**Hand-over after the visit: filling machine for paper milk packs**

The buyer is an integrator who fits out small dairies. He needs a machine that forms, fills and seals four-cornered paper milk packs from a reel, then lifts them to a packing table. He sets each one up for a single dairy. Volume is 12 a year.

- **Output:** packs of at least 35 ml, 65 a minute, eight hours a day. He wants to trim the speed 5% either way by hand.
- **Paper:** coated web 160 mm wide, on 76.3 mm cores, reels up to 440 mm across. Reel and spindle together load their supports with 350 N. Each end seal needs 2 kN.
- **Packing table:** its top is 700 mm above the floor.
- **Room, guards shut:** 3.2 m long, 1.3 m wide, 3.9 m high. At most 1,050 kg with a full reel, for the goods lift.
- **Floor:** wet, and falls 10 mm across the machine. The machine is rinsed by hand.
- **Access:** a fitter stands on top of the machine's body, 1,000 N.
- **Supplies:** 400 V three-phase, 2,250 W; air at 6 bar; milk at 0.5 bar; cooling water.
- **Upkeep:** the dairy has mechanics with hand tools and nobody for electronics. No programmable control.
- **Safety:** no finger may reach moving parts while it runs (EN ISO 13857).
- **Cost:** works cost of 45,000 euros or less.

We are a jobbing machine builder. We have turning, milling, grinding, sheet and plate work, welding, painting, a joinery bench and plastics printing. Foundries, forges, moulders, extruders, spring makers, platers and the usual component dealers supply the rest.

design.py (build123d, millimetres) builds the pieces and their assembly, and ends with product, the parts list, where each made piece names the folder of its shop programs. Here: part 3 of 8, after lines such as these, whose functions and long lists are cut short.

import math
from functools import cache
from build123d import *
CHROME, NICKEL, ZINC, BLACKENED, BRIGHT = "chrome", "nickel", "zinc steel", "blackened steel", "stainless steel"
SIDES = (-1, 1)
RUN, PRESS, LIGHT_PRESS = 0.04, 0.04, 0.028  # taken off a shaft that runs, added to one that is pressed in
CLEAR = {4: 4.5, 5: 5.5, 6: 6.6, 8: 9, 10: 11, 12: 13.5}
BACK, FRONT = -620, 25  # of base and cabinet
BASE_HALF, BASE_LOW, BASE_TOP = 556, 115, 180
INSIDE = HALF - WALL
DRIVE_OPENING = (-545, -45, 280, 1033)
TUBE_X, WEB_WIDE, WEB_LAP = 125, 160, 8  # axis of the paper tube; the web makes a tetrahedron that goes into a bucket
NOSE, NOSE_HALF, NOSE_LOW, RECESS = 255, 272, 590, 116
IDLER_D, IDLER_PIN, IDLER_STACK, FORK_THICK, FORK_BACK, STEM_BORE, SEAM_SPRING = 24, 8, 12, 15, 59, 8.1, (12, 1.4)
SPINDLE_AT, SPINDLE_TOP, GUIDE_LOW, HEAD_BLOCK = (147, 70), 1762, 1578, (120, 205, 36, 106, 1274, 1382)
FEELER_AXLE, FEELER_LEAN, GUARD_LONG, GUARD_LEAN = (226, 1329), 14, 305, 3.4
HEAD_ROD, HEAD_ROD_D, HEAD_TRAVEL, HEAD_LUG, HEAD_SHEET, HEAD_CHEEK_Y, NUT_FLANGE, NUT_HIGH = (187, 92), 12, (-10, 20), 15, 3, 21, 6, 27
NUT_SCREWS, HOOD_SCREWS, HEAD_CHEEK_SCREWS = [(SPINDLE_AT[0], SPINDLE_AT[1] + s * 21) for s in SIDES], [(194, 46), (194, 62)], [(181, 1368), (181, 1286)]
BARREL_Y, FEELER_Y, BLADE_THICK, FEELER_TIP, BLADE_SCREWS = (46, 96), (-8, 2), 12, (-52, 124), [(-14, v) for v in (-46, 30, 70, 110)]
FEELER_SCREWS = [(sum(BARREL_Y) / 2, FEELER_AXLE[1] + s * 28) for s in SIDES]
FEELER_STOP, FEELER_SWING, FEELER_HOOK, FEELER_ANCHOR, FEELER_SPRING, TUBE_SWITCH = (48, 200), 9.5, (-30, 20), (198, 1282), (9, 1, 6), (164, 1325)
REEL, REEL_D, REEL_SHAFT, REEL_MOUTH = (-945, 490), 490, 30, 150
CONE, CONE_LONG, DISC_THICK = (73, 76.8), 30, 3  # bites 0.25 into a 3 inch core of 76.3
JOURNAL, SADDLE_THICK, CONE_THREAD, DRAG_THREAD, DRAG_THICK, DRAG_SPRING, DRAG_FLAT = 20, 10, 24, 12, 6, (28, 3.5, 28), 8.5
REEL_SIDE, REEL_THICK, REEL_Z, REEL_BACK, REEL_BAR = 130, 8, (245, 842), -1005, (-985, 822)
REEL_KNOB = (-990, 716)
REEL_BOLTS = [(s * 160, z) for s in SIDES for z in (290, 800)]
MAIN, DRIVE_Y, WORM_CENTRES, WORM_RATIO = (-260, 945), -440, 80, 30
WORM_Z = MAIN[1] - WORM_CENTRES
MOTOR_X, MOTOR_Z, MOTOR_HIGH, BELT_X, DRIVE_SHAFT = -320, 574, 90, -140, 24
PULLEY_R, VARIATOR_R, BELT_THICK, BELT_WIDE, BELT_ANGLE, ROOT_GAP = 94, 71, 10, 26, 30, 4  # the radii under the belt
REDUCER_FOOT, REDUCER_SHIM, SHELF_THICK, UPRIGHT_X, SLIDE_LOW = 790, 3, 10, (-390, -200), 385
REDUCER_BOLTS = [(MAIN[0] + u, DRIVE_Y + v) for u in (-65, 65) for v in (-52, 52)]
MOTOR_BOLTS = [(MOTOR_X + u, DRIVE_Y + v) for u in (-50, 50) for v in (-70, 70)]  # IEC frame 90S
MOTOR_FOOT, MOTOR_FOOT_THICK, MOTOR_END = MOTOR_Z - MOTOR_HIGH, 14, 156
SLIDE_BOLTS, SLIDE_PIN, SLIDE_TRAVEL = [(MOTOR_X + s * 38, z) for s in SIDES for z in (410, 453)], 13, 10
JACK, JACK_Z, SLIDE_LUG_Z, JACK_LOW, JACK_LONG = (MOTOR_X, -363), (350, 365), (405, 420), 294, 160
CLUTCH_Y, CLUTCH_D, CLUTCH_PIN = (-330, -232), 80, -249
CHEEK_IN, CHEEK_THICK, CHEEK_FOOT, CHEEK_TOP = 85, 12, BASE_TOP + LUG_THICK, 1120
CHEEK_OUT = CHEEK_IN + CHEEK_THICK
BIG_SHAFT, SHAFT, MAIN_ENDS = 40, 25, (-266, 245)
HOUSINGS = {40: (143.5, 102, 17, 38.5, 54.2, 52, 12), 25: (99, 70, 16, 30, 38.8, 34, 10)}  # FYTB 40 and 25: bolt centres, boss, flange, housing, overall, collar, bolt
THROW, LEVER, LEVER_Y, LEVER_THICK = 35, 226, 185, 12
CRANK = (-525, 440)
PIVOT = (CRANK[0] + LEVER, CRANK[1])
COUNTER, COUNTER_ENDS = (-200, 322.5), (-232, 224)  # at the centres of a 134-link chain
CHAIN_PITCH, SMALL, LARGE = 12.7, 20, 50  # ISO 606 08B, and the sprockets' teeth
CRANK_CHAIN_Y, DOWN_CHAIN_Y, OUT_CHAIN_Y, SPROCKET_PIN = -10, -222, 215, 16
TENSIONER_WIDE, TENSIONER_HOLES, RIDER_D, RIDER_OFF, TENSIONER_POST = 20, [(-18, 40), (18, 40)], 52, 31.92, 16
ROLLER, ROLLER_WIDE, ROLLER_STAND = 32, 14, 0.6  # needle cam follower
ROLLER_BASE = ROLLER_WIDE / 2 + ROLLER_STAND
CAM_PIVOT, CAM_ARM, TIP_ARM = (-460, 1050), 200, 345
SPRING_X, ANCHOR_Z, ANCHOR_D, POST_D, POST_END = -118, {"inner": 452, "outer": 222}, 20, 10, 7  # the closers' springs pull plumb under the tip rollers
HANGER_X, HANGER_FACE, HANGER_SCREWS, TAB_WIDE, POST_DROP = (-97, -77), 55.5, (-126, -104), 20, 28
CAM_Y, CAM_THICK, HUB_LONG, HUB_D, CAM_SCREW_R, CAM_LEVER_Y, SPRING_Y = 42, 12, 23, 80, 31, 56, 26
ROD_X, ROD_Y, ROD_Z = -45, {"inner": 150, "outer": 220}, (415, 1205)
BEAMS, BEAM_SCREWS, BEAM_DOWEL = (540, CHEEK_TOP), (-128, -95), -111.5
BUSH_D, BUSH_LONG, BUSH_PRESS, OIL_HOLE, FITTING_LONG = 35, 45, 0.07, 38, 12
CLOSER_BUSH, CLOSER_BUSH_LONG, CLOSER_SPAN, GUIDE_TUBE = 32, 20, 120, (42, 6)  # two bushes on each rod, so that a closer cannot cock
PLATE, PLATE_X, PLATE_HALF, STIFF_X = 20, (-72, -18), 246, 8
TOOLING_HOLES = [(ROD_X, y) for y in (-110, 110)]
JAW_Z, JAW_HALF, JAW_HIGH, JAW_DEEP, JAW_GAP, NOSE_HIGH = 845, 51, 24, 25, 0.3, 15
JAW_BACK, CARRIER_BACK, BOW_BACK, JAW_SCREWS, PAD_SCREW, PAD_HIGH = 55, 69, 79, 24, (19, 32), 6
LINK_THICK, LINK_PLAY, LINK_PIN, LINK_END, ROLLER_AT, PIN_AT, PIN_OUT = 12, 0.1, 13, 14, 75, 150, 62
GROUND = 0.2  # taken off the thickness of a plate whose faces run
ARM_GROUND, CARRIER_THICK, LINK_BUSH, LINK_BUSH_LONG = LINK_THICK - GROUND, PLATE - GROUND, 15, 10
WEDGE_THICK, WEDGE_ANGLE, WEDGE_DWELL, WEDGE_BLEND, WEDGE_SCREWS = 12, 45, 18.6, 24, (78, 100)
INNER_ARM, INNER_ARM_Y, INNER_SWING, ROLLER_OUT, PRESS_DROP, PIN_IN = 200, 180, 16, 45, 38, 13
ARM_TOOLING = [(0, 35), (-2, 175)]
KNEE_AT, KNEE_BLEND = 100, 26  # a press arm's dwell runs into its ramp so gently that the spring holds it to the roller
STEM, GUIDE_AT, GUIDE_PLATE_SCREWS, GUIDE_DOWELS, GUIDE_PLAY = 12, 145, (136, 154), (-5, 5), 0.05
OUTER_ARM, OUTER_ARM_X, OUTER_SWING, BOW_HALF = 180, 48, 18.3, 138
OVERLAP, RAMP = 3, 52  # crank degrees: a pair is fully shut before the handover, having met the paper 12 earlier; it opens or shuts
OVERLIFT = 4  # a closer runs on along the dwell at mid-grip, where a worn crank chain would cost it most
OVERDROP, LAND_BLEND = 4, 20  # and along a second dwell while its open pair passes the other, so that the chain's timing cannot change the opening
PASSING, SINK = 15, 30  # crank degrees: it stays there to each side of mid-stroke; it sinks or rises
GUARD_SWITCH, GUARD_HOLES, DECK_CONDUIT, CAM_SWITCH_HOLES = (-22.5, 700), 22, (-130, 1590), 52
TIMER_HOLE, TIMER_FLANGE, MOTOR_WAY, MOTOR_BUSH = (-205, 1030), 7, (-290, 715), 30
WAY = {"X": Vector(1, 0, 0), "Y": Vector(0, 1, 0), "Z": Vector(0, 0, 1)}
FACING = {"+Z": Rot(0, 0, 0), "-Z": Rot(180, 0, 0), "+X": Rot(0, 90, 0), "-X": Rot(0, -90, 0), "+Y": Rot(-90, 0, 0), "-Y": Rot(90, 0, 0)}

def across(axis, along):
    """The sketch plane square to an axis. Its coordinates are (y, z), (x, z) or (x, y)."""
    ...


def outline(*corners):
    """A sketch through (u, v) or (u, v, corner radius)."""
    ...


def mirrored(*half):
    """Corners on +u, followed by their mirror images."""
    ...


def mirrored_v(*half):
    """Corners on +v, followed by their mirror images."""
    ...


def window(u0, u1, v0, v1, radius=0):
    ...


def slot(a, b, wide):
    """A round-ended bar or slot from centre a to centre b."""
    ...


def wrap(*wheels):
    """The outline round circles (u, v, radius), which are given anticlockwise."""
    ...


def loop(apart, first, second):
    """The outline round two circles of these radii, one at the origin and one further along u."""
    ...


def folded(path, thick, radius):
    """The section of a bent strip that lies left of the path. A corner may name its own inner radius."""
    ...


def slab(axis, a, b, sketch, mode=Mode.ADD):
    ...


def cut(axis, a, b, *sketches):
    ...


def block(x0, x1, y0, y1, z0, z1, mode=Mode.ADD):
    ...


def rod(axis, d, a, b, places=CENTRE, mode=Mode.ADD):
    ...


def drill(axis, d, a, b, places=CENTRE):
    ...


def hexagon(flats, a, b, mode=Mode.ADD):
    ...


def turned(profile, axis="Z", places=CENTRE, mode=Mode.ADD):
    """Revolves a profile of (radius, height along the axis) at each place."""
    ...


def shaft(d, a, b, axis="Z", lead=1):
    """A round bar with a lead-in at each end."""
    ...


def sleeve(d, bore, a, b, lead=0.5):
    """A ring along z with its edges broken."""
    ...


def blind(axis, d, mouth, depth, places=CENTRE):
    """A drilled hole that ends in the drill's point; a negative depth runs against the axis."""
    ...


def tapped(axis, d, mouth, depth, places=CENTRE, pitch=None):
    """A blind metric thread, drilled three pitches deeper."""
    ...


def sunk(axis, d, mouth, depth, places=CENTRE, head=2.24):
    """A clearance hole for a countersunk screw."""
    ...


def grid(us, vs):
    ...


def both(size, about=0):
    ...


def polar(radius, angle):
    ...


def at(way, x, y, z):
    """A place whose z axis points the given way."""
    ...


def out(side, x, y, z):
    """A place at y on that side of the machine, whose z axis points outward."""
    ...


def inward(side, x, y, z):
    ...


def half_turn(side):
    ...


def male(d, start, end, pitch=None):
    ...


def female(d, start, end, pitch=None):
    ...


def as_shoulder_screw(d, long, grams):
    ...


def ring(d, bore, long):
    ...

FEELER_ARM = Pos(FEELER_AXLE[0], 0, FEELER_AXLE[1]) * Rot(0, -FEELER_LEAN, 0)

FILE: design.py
def on_feeler(u, v):
    """(x, z) of a point given across and along the feeler arm."""
    spot = (FEELER_ARM * Pos(u, 0, v)).position
    return spot.X, spot.Z


STOP_PIN = on_feeler(*polar(FEELER_STOP[0], FEELER_STOP[1] - FEELER_SWING / 2))
FEELER_ROLLER = FEELER_ARM * at("+Y", FEELER_TIP[0], FEELER_Y[0], FEELER_TIP[1])
TUBE_SWITCH_AT = at("-Y", TUBE_SWITCH[0], HEAD_CHEEK_Y, TUBE_SWITCH[1])


def make_head_cheek():
    _, x1, y0, _, z0, z1 = HEAD_BLOCK
    with BuildPart() as p:  # carries the tube switch, and the arm's stop pin and spring
        slab("Y", HEAD_CHEEK_Y, y0, window(TUBE_SWITCH[0] - 14, x1, z0, z1, 4))
        sunk("Y", 6, HEAD_CHEEK_Y, y0 - HEAD_CHEEK_Y, HEAD_CHEEK_SCREWS)
        drill("Y", 8, HEAD_CHEEK_Y, y0, [STOP_PIN])
        drill("Y", 6, HEAD_CHEEK_Y, y0, [FEELER_ANCHOR])
        drill("Y", 4, HEAD_CHEEK_Y, y0, grid(TUBE_SWITCH[:1], both(GUARD_HOLES, TUBE_SWITCH[1])))
    return p.part


def make_feeler_bracket():
    x1 = HEAD_BLOCK[1]
    with BuildPart() as p:
        slab("X", x1, x1 + HEAD_SHEET, window(*BARREL_Y, *both(38, FEELER_AXLE[1]), 6))
        drill("X", CLEAR[6], x1, x1 + HEAD_SHEET, FEELER_SCREWS)
    return p.part


def make_feeler_barrel():
    with BuildPart() as p:  # the feeler axle's greased bearing
        sleeve(2 * (FEELER_AXLE[0] - HEAD_BLOCK[1] - HEAD_SHEET), 12, *BARREL_Y, 1)
    return p.part


FEELER = at("+Y", FEELER_AXLE[0], 0, FEELER_AXLE[1])
FEELER_COLLAR, WAIST = FEELER * Pos(0, 0, BARREL_Y[1] + 0.1), (11, 16, 36)


def make_feeler_axle():
    seat, run, (left, hub), (waist, a, b) = 6 + PRESS / 2, 6 - RUN / 2, FEELER_Y, WAIST
    shoulder, end = BARREL_Y[0] - 0.1, BARREL_Y[1] + 13
    with BuildPart() as p:
        turned([(0, left), (5.5, left), (seat, left + 0.5), (seat, hub), (14, hub), (14, a), (waist, a), (waist, b), (14, b), (14, shoulder), (run, shoulder), (run, end - 0.5), (5.5, end), (0, end)])
    return p.part


def make_feeler_roller():
    with BuildPart() as p:  # one rides on the tube's front, and one presses its seam
        shaft(IDLER_D, 0.15, IDLER_STACK - 0.15, lead=0.5)
        drill("Z", IDLER_PIN + 0.1, 0, IDLER_STACK)
    return p.part


def make_feeler_arm():
    with BuildPart() as p:  # a sound tube holds it off its stop, with the tail over the switch's coil; if the tube tears or runs out, it falls back, bares the coil and stops the machine
        slab("Y", *FEELER_Y, outline((-22, -56, 4), (-4, -56, 4), (-4, -24, 10), (15, -10, 10), (15, 10, 10), (-4, 24, 10), (-4, 134, 4), (-22, 134, 4),
                                     (-22, 34, 4), (-38, 30, 6), (-48, 5, 4), (-70, 5, 3), (-70, -28, 6), (-22, -38, 4)))
        drill("Y", 12, *FEELER_Y)
        drill("Y", 16, *FEELER_Y, [polar(*FEELER_STOP)])
        drill("Y", 6, *FEELER_Y, [FEELER_HOOK])
        drill("Y", 4, *FEELER_Y, BLADE_SCREWS)
    return p.part


def make_feeler_blade():
    skin, (u, v) = (FEELER_Y[0] - BLADE_THICK, FEELER_Y[0]), FEELER_TIP
    with BuildPart() as p:  # its nose suits the tube's size, and with no tube reaches almost to the filling pipe
        slab("Y", *skin, outline((-26, -60, 6), (-5, -60, 6), (-5, v + 9, 6), (u - 9, v + 9, 8), (u - 9, v - 9, 8), (-26, v - 9, 6)))
        drill("Y", CLEAR[4], *skin, BLADE_SCREWS)
        drill("Y", 6, *skin, [FEELER_TIP])
    return p.part


GUARD_AT = Pos(230, 38, HEAD_BLOCK[4] - 3) * Rot(GUARD_LEAN, 0, 0)


def make_head_guard():
    rise = math.tan(math.radians(GUARD_LEAN))
    with BuildPart() as p:
        slab("Z", -GUARD_LONG, 0, folded([(-110, 0), (0, 0), (0, 64)], 2, 2))
        cut("X", -2, 0, outline((64, -64 * rise), (38, -GUARD_LONG), (70, -GUARD_LONG), (70, 0), (4, 0)))
    return p.part


def make_guard_top():
    x1, z0 = HEAD_BLOCK[1], HEAD_BLOCK[4]
    with BuildPart() as p:
        slab("Z", z0 - 3, z0, window(120, 230, 37, HEAD_BLOCK[3], 3))
        drill("Z", CLEAR[6], z0 - 3, z0, grid((x1 - 20, x1 - 60), (72,)))
        drill("Z", 14, z0 - 3, z0, [HEAD_ROD])
    return p.part


# ---- Reel stand

SADDLE_SCREWS = [polar(40, 45 * s) for s in SIDES]
SADDLE_Y = REEL_SIDE + REEL_THICK


def make_reel_cheek():
    (x, z), (low, high), mouth = REEL, REEL_Z, polar(120, REEL_MOUTH)
    with BuildPart() as p:
        slab("Y", *both(REEL_THICK / 2), outline((BACK - REEL_THICK, low), (BACK - REEL_THICK, high), (REEL_BACK, high, 15), (REEL_BACK, low, 15)))
        cut("Y", *both(REEL_THICK / 2), slot(REEL, (x + mouth[0], z + mouth[1]), REEL_SHAFT + 2), window(-850, -690, 330, 760, 40))
        drill("Y", CLEAR[10], *both(REEL_THICK / 2), [REEL_BAR])
        drill("Y", 8, *both(REEL_THICK / 2), [REEL_KNOB])
        drill("Y", 6, *both(REEL_THICK / 2), [tuple(Vector(REEL) - Vector(c).rotate(Axis.Z, REEL_MOUTH))[:2] for c in SADDLE_SCREWS])
    return p.part


def make_reel_saddle():
    with BuildPart() as p:  # an open bearing, from which the spindle lifts out
        slab("Z", 0, SADDLE_THICK, outline(*mirrored_v((-30, 38, 10), (40, 38, 10))))
        cut("Z", 0, SADDLE_THICK, slot((0, 0), (-40, 0), JOURNAL + 0.2), outline(*mirrored_v((-20, JOURNAL / 2 + 0.1), (-30, JOURNAL / 2 + 3))))
        drill("Z", CLEAR[6], 0, SADDLE_THICK, SADDLE_SCREWS)
    return p.part

SADDLES = [Plane((REEL[0], s * SADDLE_Y, REEL[1]), x_dir=(-polar(1, REEL_MOUTH)[0], 0, -polar(1, REEL_MOUTH)[1]), z_dir=(0, s, 0)).location for s in SIDES]


def make_reel_bracket():
    with BuildPart() as p:
        block(*both(REEL_THICK / 2), -40, 20, *REEL_Z)
        drill("X", CLEAR[10], *both(REEL_THICK / 2), [(0, z) for y, z in REEL_BOLTS if y > 0])
    return p.part


def make_web_bar():
    with BuildPart() as p:
        rod("Y", 30, *both(REEL_SIDE))
        for side in SIDES:
            tapped("Y", 10, side * REEL_SIDE, -side * 20)
    return p.part

SPINDLE_SHOULDER, SPINDLE_ENDS, CONE_FROM, DRAG_FROM = SADDLE_Y - 0.3, (-205, 152), 40, -160


def make_reel_spindle():
    (left, right), body, cone, run, nut = SPINDLE_ENDS, REEL_SHAFT / 2, CONE_THREAD / 2, JOURNAL / 2, DRAG_THREAD / 2
    with BuildPart() as p:
        turned([(0, left), (nut - 1, left), (nut, left + 1), (nut, DRAG_FROM), (run - 1, DRAG_FROM), (run, DRAG_FROM + 1), (run, -SADDLE_Y), (body, -SADDLE_Y), (body, CONE_FROM), (cone, CONE_FROM),
                (cone, SPINDLE_SHOULDER - 1), (cone - 1, SPINDLE_SHOULDER), (run, SPINDLE_SHOULDER), (run, right - 1), (run - 1, right), (0, right)], "Y")
        block(-run, run, DRAG_FROM, -SADDLE_Y - SADDLE_THICK + 0.5, DRAG_FLAT, run, Mode.SUBTRACT)  # drives the drag washer
    return p.part

REEL_HUBS = [out(s, REEL[0], WEB_WIDE / 2 + 2, REEL[1]) for s in SIDES]
REEL_SCREWS = [polar(46, 60 + 120 * k) for k in range(3)]
HUB_END = 28


def reel_cone(bore):
    tip, root = (d / 2 for d in CONE)
    turned([(bore / 2, -CONE_LONG), (tip, -CONE_LONG), (root, 0), (root, DISC_THICK), (55, DISC_THICK), (55, 13), (28, 13), (28, HUB_END), (bore / 2, HUB_END)])
    drill("Z", 4, DISC_THICK, 13, REEL_SCREWS)


def make_reel_hub():
    with BuildPart() as p:
        reel_cone(REEL_SHAFT + 0.1)
        drill("X", 8, 0, 28, [(0, 20)])
    return p.part


def make_reel_cone():
    with BuildPart() as p:  # spun into the core by its disc; the web's pull keeps it tight
        reel_cone(CONE_THREAD)
    return p.part


def make_reel_disc():
    with BuildPart() as p:
        rod("Z", REEL_D, 0, DISC_THICK)
        drill("Z", CONE[1] + 0.4, 0, DISC_THICK)
        sunk("Z", 4, 0, DISC_THICK, REEL_SCREWS)
    return p.part

DRAG = out(-1, REEL[0], SADDLE_Y + SADDLE_THICK, REEL[1])


def make_drag_washer():
    with BuildPart() as p:
        rod("Z", 58, 0, DRAG_THICK)
        drill("Z", JOURNAL + 0.3, 0, DRAG_THICK)
        block(-JOURNAL / 2, JOURNAL / 2, DRAG_FLAT + 0.15, JOURNAL, 0, DRAG_THICK)
    return p.part


def coil(d, wire, long):
    return ring(d, d - 2 * wire, long)


def make_drag_spring():
    return coil(*DRAG_SPRING)


def make_drag_nut():
    with BuildPart() as p:  # sets the drag by hand, and is backed off for a change of reel
        rod("Z", 32, 0, 10)
        rod("Z", 56, 10, 24)
        drill("Z", 18, 10, 24, [polar(30, 60 * k) for k in range(6)])
        drill("Z", DRAG_THREAD, 0, 24)
    return p.part


# ---- Motor, belt and reducer


def make_upright():
    with BuildPart() as p:
        block(*UPRIGHT_X, 0, SHELF_THICK, DRIVE_OPENING[2] - 40, DRIVE_OPENING[3] + 40)
        drill("Y", CLUTCH_D + 8, 0, SHELF_THICK, [MAIN])
        drill("Y", 10, 0, SHELF_THICK, SLIDE_BOLTS)
        drill("Y", MOTOR_BUSH, 0, SHELF_THICK, [MOTOR_WAY])
    return p.part


def make_reducer_shelf():
    with BuildPart() as p:
        block(MAIN[0] - 100, MAIN[0] + 88, DRIVE_Y - 70, -INSIDE, -SHELF_THICK, 0)
        drill("Z", CLEAR[12], -SHELF_THICK, 0, REDUCER_BOLTS)  # oversize, so that the reducer can be lined up
    return p.part


def make_reducer_shim():
    with BuildPart() as p:
        block(-15, 15, -14, 14, 0, REDUCER_SHIM)
        cut("Z", 0, REDUCER_SHIM, slot((0, 0), (-20, 0), CLEAR[10]))
    return p.part


def make_shelf_gusset():
    with BuildPart() as p:
        slab("X", -4, 4, outline((0, 0), (-170, 0), (-170, -8), (-8, -85), (0, -85)))
    return p.part


def make_motor_slide():
    with BuildPart() as p:
        block(*both(68, MOTOR_X), -SHELF_THICK, -GROUND, SLIDE_LOW, MOTOR_FOOT)
        cut("Y", -SHELF_THICK, 0, *[slot((x, z - SLIDE_TRAVEL), (x, z + SLIDE_TRAVEL), SLIDE_PIN + 0.2) for x, z in SLIDE_BOLTS])  # it runs on four shoulder screws
    return p.part


def make_motor_shelf():
    with BuildPart() as p:
        block(*both(68, MOTOR_X), DRIVE_Y - 88, -INSIDE - SHELF_THICK, -SHELF_THICK, 0)
        drill("Z", CLEAR[8], -SHELF_THICK, 0, MOTOR_BOLTS)
    return p.part


def make_jack_lug():
    with BuildPart() as p:  # the jack screw turns in it between two pairs of locked nuts
        block(*both(15, JACK[0]), JACK[1] - 18, -INSIDE, *JACK_Z)
        drill("Z", 12.2, *JACK_Z, [JACK])
    return p.part


def make_slide_lug():
    with BuildPart() as p:  # the jack screw's nut, which draws the motor down as well as up
        block(*both(15, JACK[0]), JACK[1] - 18, -INSIDE - SHELF_THICK, *SLIDE_LUG_Z)
        drill("Z", 12, *SLIDE_LUG_Z, [JACK])
    return p.part


def make_handwheel():
    with BuildPart() as p:
        rod("Z", 28, 0, 22)
        turned([(42, 0, 5), (55, 0, 5), (55, 13, 5), (42, 13, 5)])
        for angle in (0, 120, 240):
            slab("Z", 4, 9, Rot(0, 0, angle) * window(8, 47, -5, 5))
        turned([(0, 4), (4, 4), (4, -14), (9, -36, 20), (6, -52), (0, -52)], "Z", [polar(48.5, 240)])
        drill("Z", 12, 0, 22)
    return p.part

MOTOR = "brake motor IEC 90S, 400 V 1.1 kW 1420 rpm, with hand release"


def make_motor_stator():
    with BuildPart() as p:
        turned([(0, -150), (88, -150, 22), (88, -78), (76, -78), (76, 80), (82, 80), (82, 96, 8), (36, 105), (0, 105)], "X")
        for angle in range(-30, 211, 15):
            slab("X", -78, 80, Rot(0, 0, angle) * window(70, 87, -2, 2))
        block(-62, 62, -84, 84, -MOTOR_HIGH, MOTOR_FOOT_THICK - MOTOR_HIGH)
        block(-55, 55, -45, 45, -MOTOR_HIGH, -60)
        slab("Y", -120, -70, window(-20, 70, -42, 48, 8))
        rod("Y", 8, -123, -120, grid((-10, 60), (-32, 38)))
        drill("X", DRIVE_SHAFT + 0.1, -60, 105)
        drill("Z", 10, -MOTOR_HIGH, MOTOR_FOOT_THICK - MOTOR_HIGH, [(x - MOTOR_X, y - DRIVE_Y) for x, y in MOTOR_BOLTS])
    return p.part

KEYWAY = window(0, DRIVE_SHAFT / 2 + 3.3, -4, 4)  # DIN 6885, 8 x 7
KEY = window(0, DRIVE_SHAFT / 2 + 3, -3.98, 3.98)


def make_motor_rotor():
    with BuildPart() as p:
        shaft(DRIVE_SHAFT, -59.5, MOTOR_END, "X")
        slab("X", MOTOR_END - 45, MOTOR_END - 5, KEY)
    return p.part


def belt_half(over):
    """Half the width of the belt's vee, so far over its underside."""
    return BELT_WIDE / 2 - (BELT_THICK - over) * math.tan(math.radians(BELT_ANGLE / 2))


def vee(under, root, rim):
    """The corners of a groove for the belt, as (radius, along the axis)."""
    return [(r, s * belt_half(r - under)) for r, s in ((rim, -1), (root, -1), (root, 1), (rim, 1))]


def make_variator_pulley():
    end = MOTOR_X + MOTOR_END - BELT_X
    with BuildPart() as p:
        turned([(0, end - 48), (24, end - 48), (24, -28), (100, -23), *vee(VARIATOR_R, VARIATOR_R - 14, 100), (100, 29), (90, 29), (88, 22), (30, 22), (30, 40, 4), (0, 40)], "X")
        for angle in range(0, 360, 30):
            slab("X", 22, 30, Rot(0, 0, angle) * outline((28, -3), (91, -9), (91, 9), (28, 3)))
        drill("X", DRIVE_SHAFT, end - 48, end)
        cut("X", end - 48, end, KEYWAY)
        drill("Y", 8, -24, 0, [(-39, 0)])
    return p.part

REDUCER = "worm reducer size 80, 30:1, oil bath with lip seals"


def make_reducer_case():
    foot = REDUCER_FOOT - MAIN[1]
    with BuildPart() as p:
        turned([(0, -64), (38, -64, 4), (40, -58), (62, -58, 3), (62, -50), (92, -50, 12), (92, 50, 12), (38, 50), (38, 62), (0, 62)], "Y")
        turned([(0, -100), (44, -100, 6), (44, 95, 6), (0, 95)], "X", [(0, -WORM_CENTRES)])
        block(-70, 70, -40, 40, foot, -WORM_CENTRES)
        block(-82, 82, -66, 66, foot, foot + 16)
        for z in (-118, -104, -90, -76):
            block(-76, 76, -58, 58, z - 2, z + 2)
        rod("Y", 12, -63, -50, [polar(51, 60 * k) for k in range(6)])
        rod("Z", 16, 70, 85, [(-45, 0)])
        with Locations(Pos(-45, 0, 91) * Rot(90, 0, 0)):
            Torus(9, 3)  # lifting eye
        drill("Y", 35.1, -30, 62)
        drill("Y", 128, -15, 15)
        drill("X", 37, -41, 41, [(0, -WORM_CENTRES)])
        drill("X", DRIVE_SHAFT + 0.1, -80, 95, [(0, -WORM_CENTRES)])
        drill("Z", 10, foot, foot + 16, [(x - MAIN[0], y - DRIVE_Y) for x, y in REDUCER_BOLTS])
    return p.part


def make_reducer_worm():
    with BuildPart() as p:
        rod("X", DRIVE_SHAFT, -79.5, BELT_X - MAIN[0] + 42)
        slab("X", BELT_X - MAIN[0] - 18, BELT_X - MAIN[0] + 38, KEY)
        rod("X", 35, -40, 40)
        rod("X", 20, 0, 200)
        slab("X", 200, 222, window(-7, 7, -7, 7, 1))  # takes the hand crank
    return p.part


def make_reducer_output():
    end = MAIN_ENDS[0] - 6 - DRIVE_Y
    with BuildPart() as p:
        shaft(35, -29.5, end, "Y")
        rod("Y", 124, -14, 14)
        block(-4.98, 4.98, end - 52, end - 2, -20.5, 0)
    return p.part


def make_reducer_pulley():
    bore = DRIVE_SHAFT / 2
    with BuildPart() as p:
        turned([(bore, -20), (107, -20), *vee(PULLEY_R, PULLEY_R - ROOT_GAP, 107), (107, 20), (30, 20), (30, 39), (29, 40), (bore, 40)], "X")
        cut("X", -20, 40, KEYWAY)
        drill("Y", 8, -30, 0, [(30, 0)])
    return p.part


def make_belt():
    path = loop(WORM_Z - MOTOR_Z, VARIATOR_R, PULLEY_R).face().outer_wire()
    with BuildPart() as p:
        sweep(Plane(path @ 0, x_dir=(path % 0).cross(WAY["Z"]), z_dir=-(path % 0)) * outline(*vee(0, 0, BELT_THICK)), path)
    return p.part


def between(axis, level, a, b):
    """The place of a flat piece square to the axis, with its origin on a and its x axis toward b."""
    return across(axis, level).location * Pos(a) * Rot(0, 0, math.degrees(math.atan2(b[1] - a[1], b[0] - a[0])))


def make_slip_clutch():
    low, high = CLUTCH_Y
    with BuildPart() as p:
        turned([(17.5, low), (32, low), (32, low + 30), (CLUTCH_D / 2, low + 30), (CLUTCH_D / 2, high), (BIG_SHAFT / 2, high), (BIG_SHAFT / 2, MAIN_ENDS[0] - 2), (17.5, MAIN_ENDS[0] - 2)], "Y")
        turned([(CLUTCH_D / 2 - 3, low + 40), (CLUTCH_D / 2, low + 40), (CLUTCH_D / 2, low + 56), (CLUTCH_D / 2 - 3, low + 56)], "Y", mode=Mode.SUBTRACT)  # the spider
        block(-5, 5, low, MAIN_ENDS[0] - 2, -20.8, 0, Mode.SUBTRACT)
        drill("Z", 10, *both(CLUTCH_D / 2), [(0, CLUTCH_PIN)])
        drill("Z", 8, 0, 32, [(0, low + 15)])
    return p.part


def cross_pin(axis, y, long):
    """An upright pin through a shaft."""
    return Pos(axis[0], y, axis[1] - long / 2)


# ---- Gear frame


def bolt_holes(axis, bore, upright=False):
    half = HOUSINGS[bore][0] / 2
    return [(axis[0], z) for z in both(half, axis[1])] if upright else [(x, axis[1]) for x in both(half, axis[0])]


def make_frame_cheek():
    skin = both(CHEEK_THICK / 2)
    with BuildPart() as p:
        slab("Y", *skin, outline((-570, CHEEK_FOOT), (-100, CHEEK_FOOT), (-100, 490, 20), (-80, 510, 10), (-80, BEAMS[0]), (-150, BEAMS[0]), (-150, 1040, 20), (-80, 1085, 10), (-80, CHEEK_TOP), (-510, CHEEK_TOP, 30), (-510, 700, 60), (-585, 560, 30), (-585, 260, 30)))
        cut("Y", *skin, window(-455, -215, 520, 850, 40), window(-455, -340, 250, 470, 30))
        drill("Y", BIG_SHAFT + 6, *skin, [MAIN, CRANK])
        drill("Y", SHAFT + 6, *skin, [COUNTER])
        drill("Y", SHAFT, *skin, [PIVOT, CAM_PIVOT])
        drill("Y", 12, *skin, bolt_holes(MAIN, 40) + bolt_holes(CRANK, 40, True))
        drill("Y", 10, *skin, bolt_holes(COUNTER, 25))
        drill("Y", ANCHOR_D, *skin, grid((SPRING_X,), ANCHOR_Z.values()))
        for z in BEAMS:
            tapped("Z", 6, z, -18, grid(BEAM_SCREWS, (0,)))
            blind("Z", 4, z, -12, [(BEAM_DOWEL, 0)])
    return p.part


def make_cheek_foot():
    with BuildPart() as p:
        block(-235, 235, -50, 20, BASE_TOP, CHEEK_FOOT)
        drill("Z", CLEAR[8], BASE_TOP, CHEEK_FOOT, grid(both(205), (0,)))
    return p.part


@cache
def flange_housing(bore):
    centres, boss, flange, high, _, collar, bolt = HOUSINGS[bore]
    with BuildPart() as p:
        for angle in (0, 180):
            slab("Z", 0, flange, Rot(0, 0, angle) * loop(centres / 2, boss / 2, bolt + 2.5))
        turned([(0, 0), (boss / 2 - 1, 0), (boss / 2 - 1, high, 5), (0, high)])
        drill("Z", collar + 0.1, 0, high)
        drill("Z", CLEAR[bolt], 0, flange, grid(both(centres / 2), (0,)))
    return p.part


@cache
def bearing_insert(bore):
    overall, collar = HOUSINGS[bore][4:6]
    with BuildPart() as p:
        sleeve(collar, bore, 2, overall)
        drill("Y", 6, 0, collar, [(0, overall - 4.5)])
    return p.part


def insert_thread(bore):
    overall, collar = HOUSINGS[bore][4:6]
    return female(6, (0, bore / 2, overall - 4.5), (0, collar / 2, overall - 4.5))


def insert_screws(places, bore):
    return [c * at("+Y", 0, (bore - RUN) / 2 + 6, HOUSINGS[bore][4] - 4.5) for c in places]


def housing_bolts(places, bore):
    return [c * Pos(u, 0, HOUSINGS[bore][2]) for c in places for u in both(HOUSINGS[bore][0] / 2)]

BIG_BEARINGS = [out(s, MAIN[0], CHEEK_OUT, MAIN[1]) for s in SIDES] + [inward(s, CRANK[0], CHEEK_IN, CRANK[1]) * Rot(0, 0, -90) for s in SIDES]
COUNTER_BEARINGS = [out(s, COUNTER[0], CHEEK_OUT, COUNTER[1]) for s in SIDES]


def pinned_shaft(d, ends, pin, stations):
    with BuildPart() as p:
        shaft(d - RUN, *ends, "Y")
        if stations:
            drill("Z", pin, -d, d, grid((0,), stations))
    return p.part

HUB_PIN = CAM_Y - HUB_LONG / 2
DISC_FACE = LEVER_Y - ROLLER_BASE
DISC_PIN = DISC_FACE - 34


def make_main_shaft():
    return pinned_shaft(BIG_SHAFT, MAIN_ENDS, 10, (CLUTCH_PIN, DOWN_CHAIN_Y + SPROCKET_PIN, CRANK_CHAIN_Y + SPROCKET_PIN, *both(HUB_PIN)))


def make_crankshaft():
    return pinned_shaft(BIG_SHAFT, both(DISC_FACE - 1), 10, (CRANK_CHAIN_Y + SPROCKET_PIN, *both(DISC_PIN)))


def make_countershaft():
    return pinned_shaft(SHAFT, COUNTER_ENDS, 6, (DOWN_CHAIN_Y + SPROCKET_PIN, OUT_CHAIN_Y - SPROCKET_PIN))


def pitch_radius(pitch, teeth):
    return pitch / 2 / math.sin(math.pi / teeth)

TOOTH, CHAIN_HALF = 3.4, 5.9  # a tooth's tip and a link plate's edge, from the pitch line


@cache
def sprocket(teeth, bore, hub, pin, holes=1):
    r = pitch_radius(CHAIN_PITCH, teeth)
    with BuildPart() as p:
        rod("Z", 2 * (r + TOOTH), -3.6, 3.6)
        drill("Z", 8.7, -3.6, 3.6, [polar(r, 360 * k / teeth) for k in range(teeth)])
        rod("Z", hub, 0, 26)
        drill("Z", bore, -3.6, 26)
        for k in range(holes):  # three holes and 20 teeth set a chain's timing in steps of 6 degrees
            with Locations(Pos(0, 0, SPROCKET_PIN) * Rot(0, 0, 180 * k / holes) * Rot(90, 0, 0)):
                Cylinder(pin / 2, 2 * hub, mode=Mode.SUBTRACT)
    return p.part


def roller_chain(a, b, teeth_a, teeth_b, *riders):
    wheels = (0, 0, pitch_radius(CHAIN_PITCH, teeth_a)), *[(u, v, r + CHAIN_HALF) for u, v, r in riders], (math.dist(a, b), 0, pitch_radius(CHAIN_PITCH, teeth_b))

    def band(grown):
        return wrap(*[(u, v, r + grown) for u, v, r in wheels])
    line = band(0).face().outer_wire()
    links = round(line.length / CHAIN_PITCH)
    with BuildPart() as p:
        slab("Z", -8.5, 8.5, band(CHAIN_HALF))
        cut("Z", -8.5, 8.5, band(-CHAIN_HALF))
        cut("Z", -3.9, 3.9, band(TOOTH + 0.02))
        drill("Z", 4.5, -8.5, 8.5, [tuple(line @ (k / links))[:2] for k in range(links)])
    return p.part

def on_slack_run(y, driven, teeth, along):
    """A place so far down the slack run of a chain from the main shaft, with y out of the loop."""
    first, second = (pitch_radius(CHAIN_PITCH, t) for t in (SMALL, teeth))
    return between("Y", y, MAIN, driven) * Rot(0, 0, math.degrees(math.asin((second - first) / math.dist(MAIN, driven)))) * Pos(along, first, 0)

TENSIONERS = [on_slack_run(CRANK_CHAIN_Y, CRANK, SMALL, 466), on_slack_run(DOWN_CHAIN_Y, COUNTER, LARGE, 319) * Rot(180, 0, 0)]


def make_chain_tensioner():
    half = TENSIONER_WIDE / 2
    with BuildPart() as p:
        rod("Z", RIDER_D, -8.5, 8.5, [(0, RIDER_OFF)])
        slab("Z", -half, half, window(-30, 30, 24, 60, 4))
        drill("Z", CLEAR[6], -half, half, TENSIONER_HOLES)
    return p.part


def tensioner_post(reach):
    with BuildPart() as p:
        rod("Z", TENSIONER_POST, TENSIONER_WIDE / 2, reach)
        tapped("Z", 6, TENSIONER_WIDE / 2, 14)
    return p.part


def make_short_post():
    return tensioner_post(CHEEK_IN + CRANK_CHAIN_Y)


def make_long_post():
    return tensioner_post(-DOWN_CHAIN_Y - CHEEK_OUT)


def make_crank_disc():
    bore = BIG_SHAFT / 2
    with BuildPart() as p:
        turned([(bore, -47), (27, -47), (28, -46), (28, -21), (55, -21), (55, -1), (54, 0), (bore, 0)])
        drill("Z", 12, -21, 0, [(-THROW, 0)])
        drill("Y", 10, -28, 28, [(0, DISC_PIN - DISC_FACE)])
    return p.part

DISCS = [out(s, CRANK[0], DISC_FACE, CRANK[1]) * half_turn(-s) for s in SIDES]


@cache
def cam_follower():
    with BuildPart() as p:
        turned([(0, -12), (5.5, -12), (6, -11.5), (6, 0), (11, 0), (11, ROLLER_STAND), (ROLLER / 2, ROLLER_STAND), (ROLLER / 2, ROLLER_STAND + ROLLER_WIDE), (0, ROLLER_STAND + ROLLER_WIDE)])
        hexagon(6, 10, 15, Mode.SUBTRACT)
    return p.part

FOLLOWER = ("needle cam follower 32 x 14 with short screw-in stud M12x1.5", BRIGHT, 90, male(12, (0, 0, 0), (0, 0, -12), 1.5))


def make_lever_pivot():
    return pinned_shaft(SHAFT, both(LEVER_Y + 23), 0, ())


def make_cam_pivot():
    return pinned_shaft(SHAFT, both(CHEEK_OUT + 17), 0, ())

LEVER_BUSH, CAM_BUSH, COLLAR_WIDE = LEVER_Y + LEVER_THICK / 2 - BUSH_LONG, CHEEK_IN - 0.2 - BUSH_LONG, 16
COLLARS = [out(s, x, y, z) * Rot(0, 0, 90 * -s) for (x, z), y in ((PIVOT, CHEEK_OUT), (PIVOT, LEVER_BUSH - 0.2 - COLLAR_WIDE), (PIVOT, LEVER_BUSH + BUSH_LONG + 0.2), (CAM_PIVOT, CAM_BUSH - 0.2 - COLLAR_WIDE), (CAM_PIVOT, CHEEK_OUT)) for s in SIDES]

SLIDING = {"crank": (-LEVER - THROW - 2, -LEVER + THROW + 2), "rod": (LEVER - 3, LEVER + 6)}


def make_yoke_lever():
    skin = both(LEVER_THICK / 2)
    with BuildPart() as p:
        slab("Z", *skin, slot((SLIDING["crank"][0], 0), (SLIDING["rod"][1], 0), 58))
        cut("Z", *skin, *[slot((a, 0), (b, 0), ROLLER + 0.08) for a, b in SLIDING.values()])
        drill("Z", BUSH_D, *skin)
    return p.part


def yoke_rise(turn):
    """A yoke's height over mid-stroke; at 0 its crank pin is farthest from the pivot."""
    x, z = polar(THROW, turn)
    return -LEVER * z / (LEVER + x)


def opened(turn):
    """How far a jaw pair is open, 0 to 1. It grips from before the top of its stroke until after the bottom."""
    since = min(max(90 - OVERLAP - abs(turn % 360 - 180), 0) / RAMP, 1)
    return (1 - math.cos(math.pi * since)) / 2

YOKE_Z = {"inner": JAW_Z + INNER_ARM, "outer": JAW_Z - OUTER_ARM}
HANGS = {"inner": -1, "outer": 1}
PHASE, SIDE = {"inner": 0, "outer": 180}, {"inner": -1, "outer": 1}
SHUT_Z = {pair: z + HANGS[pair] * ROLLER_AT for pair, z in YOKE_Z.items()}  # of rollers and closer, at mid-stroke
WEDGE_RISE = math.tan(math.radians(WEDGE_ANGLE))


def closer_drop(pair):
    """How far a closer falls on its rods to let the jaws open fully."""
    along, aside = polar(ROLLER_AT, OUTER_SWING)
    return PRESS_DROP if pair == "inner" else WEDGE_DWELL + aside / WEDGE_RISE + ROLLER_AT - along


def closer_z(pair, turn):
    turn += PHASE[pair]
    gripped = min((180 - abs(turn % 360 - 180)) / (90 + OVERLAP), 1)
    passed = min(max(abs(turn % 360 - 180) - PASSING, 0) / SINK, 1)
    beyond = OVERLIFT * (1 + math.cos(math.pi * gripped)) / 2 - OVERDROP * (1 + math.cos(math.pi * passed)) / 2
    return SHUT_Z[pair] + yoke_rise(turn) - opened(turn) * closer_drop(pair) + beyond


def on_cam_lever(pair, turn, arm):
    """Where a point of the cam lever stands, as (x, z), at that angle of the main shaft."""
    x, z = polar(arm, math.degrees(math.asin((closer_z(pair, turn) - SHUT_Z[pair]) / TIP_ARM)))
    return CAM_PIVOT[0] + x, CAM_PIVOT[1] + z


def jaw_cam(pair):
    def centre(turn):
        x, z = on_cam_lever(pair, turn, CAM_ARM)
        return Vector(x - MAIN[0], z - MAIN[1]).rotate(Axis.Z, turn)
    with BuildSketch() as flank:
        with BuildLine():
            Spline([centre(t) + WAY["Z"].cross(centre(t + 0.1) - centre(t - 0.1)).normalized() * (ROLLER / 2 + 0.01) for t in range(0, 360, 3)], periodic=True)
        make_face()
    with BuildPart() as p:
        slab("Y", 0, CAM_THICK, flank.sketch)
        drill("Y", BIG_SHAFT, 0, CAM_THICK)
        sunk("Y", 8, CAM_THICK * (SIDE[pair] > 0), -SIDE[pair] * CAM_THICK, grid(both(CAM_SCREW_R), (0,)))
    return p.part


def make_inner_cam():
    return jaw_cam("inner")


def make_outer_cam():
    return jaw_cam("outer")


def make_cam_hub():
    with BuildPart() as p:
        sleeve(HUB_D, BIG_SHAFT, -HUB_LONG, 0)
        drill("Z", 8, -HUB_LONG, 0, grid(both(CAM_SCREW_R), (0,)))
        drill("Y", 10, *both(HUB_D / 2), [(0, -HUB_LONG / 2)])
    return p.part

PAIRS = ("inner", "outer")


def make_cam_lever():
    skin = both(LEVER_THICK / 2)
    with BuildPart() as p:
        slab("Z", *skin, loop(TIP_ARM, 30, 15))
        drill("Z", BUSH_D, *skin)
        drill("Z", 12, *skin, [(CAM_ARM, 0), (TIP_ARM, 0)])
    return p.part


def cam_lever_point(pair, arm):
    x, z = on_cam_lever(pair, 0, arm)
    return inward(SIDE[pair], x, CAM_LEVER_Y, z)


def hanger(pair):
    """Hangs a closer on its cam lever's tip roller. z is measured from the closer."""
    (back, front), roller, skin = HANGER_X, CAM_PIVOT[1] - SHUT_Z[pair], both(LINK_THICK / 2)
    hook, heel, nose = roller + ROLLER / 2, HANGER_SCREWS[0] - 11, CAM_PIVOT[0] + TIP_ARM - 20
    with BuildPart() as p:
        slab("Y", *skin, outline((heel, -POST_DROP - 15, 12), (SPRING_X + 15, -POST_DROP - 15, 12), (front, -12, 4), (front, hook + 17, 10), (nose, hook + 14, 4), (nose, hook), (back, hook, 4), (back, 20, 10), (heel, 12, 4)))
        drill("Y", 8, *skin, grid(HANGER_SCREWS, (0,)))
        drill("Y", POST_D, *skin, [(SPRING_X, -POST_DROP)])
    return p.part


def hanger_place(pair):
    return [Pos(0, SIDE[pair] * (HANGER_FACE - LINK_THICK / 2), closer_z(pair, 0))]


def make_short_hanger():
    return hanger("inner")


def make_long_hanger():
    return hanger("outer")

SPRING_POSTS = {k: (SPRING_X, closer_z(k, 0) - POST_DROP) for k in PAIRS}


def hook_seat():
    """The profile of a spring's pin from its inner end, with the groove that the hook lies in."""
    r = (POST_D + LIGHT_PRESS) / 2
    return [(0, POST_END), (r - 1, POST_END), (r, POST_END + 1), (r, SPRING_Y - 2.5), (r - 0.8, SPRING_Y - 2.5), (r - 0.8, SPRING_Y + 2.5), (r, SPRING_Y + 2.5)], r


def make_spring_post():
    seat, r = hook_seat()
    with BuildPart() as p:
        turned([*seat, (r, HANGER_FACE), (0, HANGER_FACE)])
    return p.part


def make_spring_anchor():
    (seat, r), body, step = hook_seat(), (ANCHOR_D + PRESS) / 2, SPRING_Y + 18
    with BuildPart() as p:
        turned([*seat, (r, step), (body, step + 5), (body, CHEEK_OUT), (0, CHEEK_OUT)])
    return p.part


def hooked(axis, level, a, b, size):
    """Place and length of a spring whose hooks lie round two pins."""
    _, wire, pin = size
    run, beyond = between(axis, level, a, b), (pin + wire) / 2 + 0.05
    along = Plane(run).x_dir
    return Plane(run.position - along * beyond, x_dir=WAY[axis].cross(along), z_dir=along).location, round(math.dist(a, b) + 2 * beyond, 2)


def hooked_coil(d, wire, pin, long):
    with BuildPart() as p:
        add(coil(d, wire, long))
        drill("Y", pin + 0.1, -d, d, grid((0,), both((long - pin - wire - 0.1) / 2, long / 2)))
    return p.part

CLOSER_SPRING, JAW_SPRING = (32, 4, POST_D), (13, 2, 6)  # outside, wire, pin
CLOSER_SPRINGS = [hooked("Y", SIDE[k] * SPRING_Y, (SPRING_X, ANCHOR_Z[k]), SPRING_POSTS[k], CLOSER_SPRING) for k in PAIRS]
FEELER_SPRINGS = [hooked("Y", (FEELER_Y[1] + HEAD_CHEEK_Y) / 2, FEELER_ANCHOR, on_feeler(*FEELER_HOOK), FEELER_SPRING)]


def make_feeler_spring():
    return hooked_coil(*FEELER_SPRING, FEELER_SPRINGS[0][1])


def make_inner_spring():
    return hooked_coil(*CLOSER_SPRING, CLOSER_SPRINGS[0][1])


def make_outer_spring():
    return hooked_coil(*CLOSER_SPRING, CLOSER_SPRINGS[1][1])

RODS = [(ROD_X, s * ROD_Y[k]) for k in PAIRS for s in SIDES]


def make_guide_beam():
    (back, front), tab = PLATE_X, both(18, CHEEK_IN + CHEEK_THICK / 2)
    with BuildPart() as p:
        slab("Z", 0, PLATE, outline(*mirrored_v((front, PLATE_HALF, 12), (back, PLATE_HALF, 12), (back, tab[1], 10), (BEAM_SCREWS[0] - 14, tab[1], 8), (BEAM_SCREWS[0] - 14, tab[0], 8), (back, tab[0], 10))))
        drill("Z", BUSH_D, 0, PLATE, RODS)
        drill("Z", CLEAR[6], 0, PLATE, grid(BEAM_SCREWS, both(CHEEK_IN + CHEEK_THICK / 2)))
        drill("Z", 4, 0, PLATE, grid((BEAM_DOWEL,), both(CHEEK_IN + CHEEK_THICK / 2)))  # reamed with the cheeks, once the rods run free
    return p.part


def make_bush():
    with BuildPart() as p:  # the bore closes to size as it is pressed in
        sleeve(BUSH_D + BUSH_PRESS, SHAFT + 0.04, 0, BUSH_LONG)
        drill("X", 6, 0, BUSH_D, [(0, OIL_HOLE)])
    return p.part


@cache
def grease_fitting(bore):
    with BuildPart() as p:
        turned([(0, -4), (3, -4), (3, 0), (2.2, 0), (2.2, FITTING_LONG - 5), (3.25, FITTING_LONG - 3), (2.2, FITTING_LONG), (0, FITTING_LONG)])
        hexagon(8, 0, 4)
        drill("Z", bore, -4, FITTING_LONG)
    return p.part


def pressed_bush(d, bore, long):
    with BuildPart() as p:
        sleeve(d + PRESS, bore, *both(long / 2), 0.3)
    return p.part

BUSHES = ([Pos(x, y, z) for z in BEAMS for x, y in RODS] + [inward(s, PIVOT[0], LEVER_BUSH + BUSH_LONG, PIVOT[1]) for s in SIDES]
          + [out(s, CAM_PIVOT[0], CAM_BUSH, CAM_PIVOT[1]) for s in SIDES])
OIL_HOLES = [c * at("+X", (BUSH_D + BUSH_PRESS) / 2, 0, OIL_HOLE) for c in BUSHES]
ON_RODS = [(Pos(ROD_X, s * ROD_Y[k], closer_z(k, 0)) * FACING["+Z" if HANGS[k] > 0 else "-Z"]) for k in PAIRS for s in SIDES]


# ---- Yokes and jaws


def pusher_rod(pair):
    with BuildPart() as p:
        shaft(SHAFT - RUN, *ROD_Z)
        drill("Y", 8, -SHAFT, SHAFT, [(0, PIVOT[1])])
        drill("X", 8, -SHAFT, SHAFT, [(0, YOKE_Z[pair])])
    return p.part


def make_inner_pusher_rod():
    return pusher_rod("inner")


def make_outer_pusher_rod():
    return pusher_rod("outer")

BLOCK_FACE, BLOCK_BACK, BLOCK_ROLLER = ROD_Y["inner"] - DISC_FACE, 17.6, PIVOT[0] + LEVER - ROD_X
BLOCKS = [Pos(ROD_X, SIDE[k] * ROD_Y[k], PIVOT[1]) for k in PAIRS]


def make_rod_block():
    with BuildPart() as p:
        block(-46, 24, BLOCK_FACE, BLOCK_BACK, -15, 15)
        drill("Z", SHAFT, -15, 15)
        drill("Y", 12, BLOCK_FACE, BLOCK_BACK, [(BLOCK_ROLLER, 0)])
        drill("Y", 8, BLOCK_FACE, BLOCK_BACK)
    return p.part

STACK = ARM_GROUND + 2 * LINK_PLAY  # a shoulder screw's shoulder
INNER_FACE, CRANK_FACE = both(STACK / 2, TUBE_X)  # the press arms work in the plane of the tube's axis, so nothing twists them
GUIDE_FACE = INNER_FACE - 2 - LINK_THICK
ROLLER_FACE, ROLLER_Y = TUBE_X - 1 - ROLLER_BASE, INNER_ARM_Y + ROLLER_OUT
OUTER_FACE = BOW_HALF + ARM_GROUND
OUTER_WEDGE_Y = BOW_HALF + LINK_THICK + 3 + WEDGE_THICK
PRONG_OUT, PRONG_END = OUTER_WEDGE_Y + 28, TUBE_X + OUTER_ARM_X + PIN_OUT + 9


def yoke_plate(pair, prong, own):
    """A U-shaped plate on one pair of pusher rods, which lets the other pair pass. Its prongs reach into the front housing."""
    slab("Z", *both(PLATE / 2), outline(*mirrored_v(*prong, (PLATE_X[0], PLATE_HALF, 12))))
    drill("Z", own, *both(PLATE / 2), grid((ROD_X,), both(ROD_Y[pair])))
    drill("Z", SHAFT + 5, *both(PLATE / 2), [(x, y) for x, y in RODS if abs(y) != ROD_Y[pair]])


def closer_plate(pair, prong):
    near, far, heel = SIDE[pair] * HANGER_FACE, SIDE[pair] * (HANGER_FACE + TAB_WIDE), HANGER_SCREWS[0] - 11
    yoke_plate(pair, prong, CLOSER_BUSH)
    slab("Z", *both(PLATE / 2), outline((PLATE_X[0], near), (heel, near), (heel, far), (PLATE_X[0], far)))
    drill("Y", CLEAR[8], near, far, grid(HANGER_SCREWS, (0,)))
    drill("Z", CLEAR[6], *both(PLATE / 2), TOOLING_HOLES)


def make_inner_yoke():
    near, step, anchor = RECESS + 10, INNER_ARM_Y - 12, INNER_ARM_Y + PIN_OUT
    with BuildPart() as p:
        yoke_plate("inner", [(STIFF_X, near, 5), (GUIDE_FACE, near), (GUIDE_FACE, step), (INNER_FACE, step), (INNER_FACE, anchor + 9), (STIFF_X, anchor + 9), (PLATE_X[1], PLATE_HALF)], SHAFT)
        cut("Z", *both(PLATE / 2), *[window(STIFF_X, GUIDE_FACE - 36, *sorted((s * (near + 16), s * (anchor - 20))), 4) for s in SIDES])
        tapped("X", 6, GUIDE_FACE, -12, [(s * y, 0) for s in SIDES for y in GUIDE_PLATE_SCREWS])
        blind("X", 4, GUIDE_FACE, -11, grid(both(GUIDE_AT), GUIDE_DOWELS))
        tapped("X", 10, INNER_FACE, -18, grid(both(INNER_ARM_Y), (0,)))
        tapped("X", 6, INNER_FACE, -12, grid(both(anchor), (0,)))
        drill("X", 8, PLATE_X[0], STIFF_X, grid(both(ROD_Y["inner"]), (0,)))
    return p.part


def make_outer_yoke():
    front, face = PLATE_X[1], OUTER_FACE + LINK_PLAY
    with BuildPart() as p:
        yoke_plate("outer", [(front, face, 10), (PRONG_END, face), (PRONG_END, face + 30, 4), (front, face + 30, 10), (front, PLATE_HALF, 12)], SHAFT)
        drill("Y", 10, *both(PLATE_HALF), grid(both(OUTER_ARM_X, TUBE_X), (0,)))
        drill("Y", 6, 0, PLATE_HALF, grid(both(OUTER_ARM_X + PIN_OUT, TUBE_X), (0,)))
        blind("X", 8, PLATE_X[0], 60, grid(both(ROD_Y["outer"]), (0,)))
    return p.part


def make_inner_closer():
    edge = ROLLER_Y - 21
    with BuildPart() as p:
        closer_plate("inner", [(STIFF_X, RECESS + 10, 30), (75, edge, 30), (ROLLER_FACE, edge), (ROLLER_FACE, PLATE_HALF)])
        tapped("X", 12, ROLLER_FACE, -15, grid(both(ROLLER_Y), (0,)), 1.5)
    return p.part

BAIL_WEDGE_SCREWS = [TUBE_X + s * x for s in SIDES for x in WEDGE_SCREWS]


def make_outer_closer():
    front = PLATE_X[1]
    with BuildPart() as p:
        closer_plate("outer", [(front, OUTER_WEDGE_Y, 10), (PRONG_END - 6, OUTER_WEDGE_Y), (PRONG_END - 6, PRONG_OUT, 4), (front, PRONG_OUT, 10), (front, PLATE_HALF, 12)])
        drill("Y", CLEAR[8], *both(PLATE_HALF), grid(BAIL_WEDGE_SCREWS, (0,)))
    return p.part


def make_guide_tube():
    with BuildPart() as p:  # bored in line with its closer after welding
        rod("Z", GUIDE_TUBE[0], PLATE / 2, PLATE / 2 + CLOSER_SPAN)
        drill("Z", CLOSER_BUSH, PLATE / 2, PLATE / 2 + CLOSER_SPAN)
    return p.part


def make_bail_wedge():
    face, back, top = OUTER_ARM_X + ROLLER / 2, WEDGE_SCREWS[1] + 13, round(closer_drop("outer")) + 3 * OVERDROP
    aside, low = polar(ROLLER_AT, OUTER_SWING)[1], -PLATE / 2
    corner = WEDGE_DWELL - ROLLER / 2 * math.tan(math.radians(WEDGE_ANGLE / 2))
    with BuildPart() as p:  # the ramp joins two dwells: the lower holds the jaws shut on their seal, and the upper sets their opening
        slab("Y", *both(WEDGE_THICK / 2), outline((face + aside, top, 2), (face + aside, corner + aside / WEDGE_RISE, LAND_BLEND), (face, corner, WEDGE_BLEND), (face, low, 2), (back, low, 3), (back, top, 8)))
        drill("Y", 8, *both(WEDGE_THICK / 2), grid(WEDGE_SCREWS, (0,)))
    return p.part


PIVOT_SCREW = as_shoulder_screw(LINK_PIN, LINK_THICK, 38)
GUIDE_PINS = ((0, -CARRIER_THICK / 2 - 5), (-1.5, CARRIER_THICK / 2 + 5 + GUIDE_PLAY))  # the upper one stands inboard, so that the stem can tilt as it opens
GUIDES = [Pos(GUIDE_FACE + LINK_THICK / 2, s * GUIDE_AT, JAW_Z) * half_turn(s) for s in SIDES]


def make_jaw_guide():
    (near, far), skin = (y - GUIDE_AT for y in GUIDE_PLATE_SCREWS), both(LINK_THICK / 2)
    with BuildPart() as p:  # the carrier's stem slides between its two pins; it is dowelled once the jaws stand level
        slab("X", *skin, outline(*mirrored((11, -26, 8), (11, INNER_ARM - 40, 30), (far + 11, INNER_ARM - 12, 8), (far + 11, INNER_ARM + 12, 4))))
        drill("X", CLEAR[6], *skin, grid((near, far), (INNER_ARM,)))
        drill("X", 4, *skin, [(0, INNER_ARM + z) for z in GUIDE_DOWELS])
        drill("X", 10, *skin, GUIDE_PINS)
    return p.part


def make_jaw_guide_pin():
    with BuildPart() as p:
        shaft(10 + LIGHT_PRESS, 0, TUBE_X + STEM / 2 - GUIDE_FACE)
    return p.part


def press_flank():
    """The edge that the closer's roller runs on, as (outward, down): dwell, ramp, and a second dwell that stands upright with the jaw open."""
    knee = Vector(ROLLER_OUT, KNEE_AT)
    end = Vector(ROLLER_OUT, ROLLER_AT + PRESS_DROP).rotate(Axis.Z, INNER_SWING)
    path = [Vector(ROLLER_OUT, ROLLER_AT - 14), knee, end, end + Vector(0, 14).rotate(Axis.Z, INNER_SWING)]
    lefts = [WAY["Z"].cross(b - a).normalized() for a, b in zip(path, path[1:])]
    corners = [point + (a + b) * (ROLLER / 2 / (1 + a.dot(b))) for point, a, b in zip(path, lefts[:1] + lefts, lefts + lefts[-1:])]
    return [(c.X, c.Y, radius) for c, radius in zip(corners, (20, KNEE_BLEND, LAND_BLEND, 18))]


def make_press_arm():
    skin, tip, end = both(ARM_GROUND / 2), INNER_ARM + LINK_END, LINK_END
    with BuildPart() as p:
        slab("Y", *skin, outline((end, -end, 12), *press_flank(), (end, tip, 11), (-end, tip, 12), (-31, 120, 60), (-end, -end, 12)))
        drill("Y", LINK_BUSH, *skin, grid((0,), (0, INNER_ARM)))
        drill("Y", 6, *skin, [(-PIN_IN, PIN_AT)])
        drill("Y", CLEAR[6], *skin, ARM_TOOLING)
    return p.part

PRESS_ARMS = [Plane((TUBE_X, s * INNER_ARM_Y, YOKE_Z["inner"]), x_dir=(0, s, 0), z_dir=(0, 0, -1)).location for s in SIDES]

INNER_JAWS = [Plane((TUBE_X, 0, JAW_Z), x_dir=(0, s, 0), z_dir=(0, 0, -s)).location for s in SIDES]
BAILS = [Pos(TUBE_X, 0, YOKE_Z["outer"]) * half_turn(s) * Pos(OUTER_ARM_X, 0, 0) * Rot(0, OUTER_SWING, 0) for s in SIDES]
OUTER_JAWS = [c * Pos(-OUTER_ARM_X, 0, OUTER_ARM) for c in BAILS]
BAIL_ARMS = [c * Pos(0, s * t * (BOW_HALF + ARM_GROUND / 2), 0) for c, t in zip(BAILS, SIDES) for s in SIDES]
KNIFE_JAWS, HEATED_JAWS = zip(INNER_JAWS, OUTER_JAWS)


def on_bail(side, arm):
    """(x, z) of a point up an open bail's arm."""
    along, aside = polar(arm, OUTER_SWING)
    return TUBE_X + side * (OUTER_ARM_X + aside), YOKE_Z["outer"] + along

INNER_PINS = [((s * (INNER_ARM_Y + PIN_OUT), YOKE_Z["inner"]), (s * (INNER_ARM_Y - PIN_IN), YOKE_Z["inner"] - PIN_AT)) for s in SIDES]
OUTER_PINS = [((TUBE_X + s * (OUTER_ARM_X + PIN_OUT), YOKE_Z["outer"]), on_bail(s, PIN_AT)) for s in SIDES]
JAW_SPRINGS = [hooked("X", CRANK_FACE + 7.75, *ends, JAW_SPRING) for ends in INNER_PINS] + [hooked("Y", BOW_HALF - 7.5, *ends, JAW_SPRING) for ends in OUTER_PINS]


def spring_pin(long):
    with BuildPart() as p:
        turned([(0, -9), (3, -9), (3, 0), (4, 0), (4, 0.3), (3, 0.3), (3, long + 0.5), (4.5, long + 0.5), (4.5, long + 1.5), (0, long + 1.5)])
    return p.part


def make_inner_jaw_spring():
    return hooked_coil(*JAW_SPRING, JAW_SPRINGS[0][1])


def make_outer_jaw_spring():
    return hooked_coil(*JAW_SPRING, JAW_SPRINGS[2][1])

JAW_HOLES = grid(both(JAW_SCREWS), (0,))
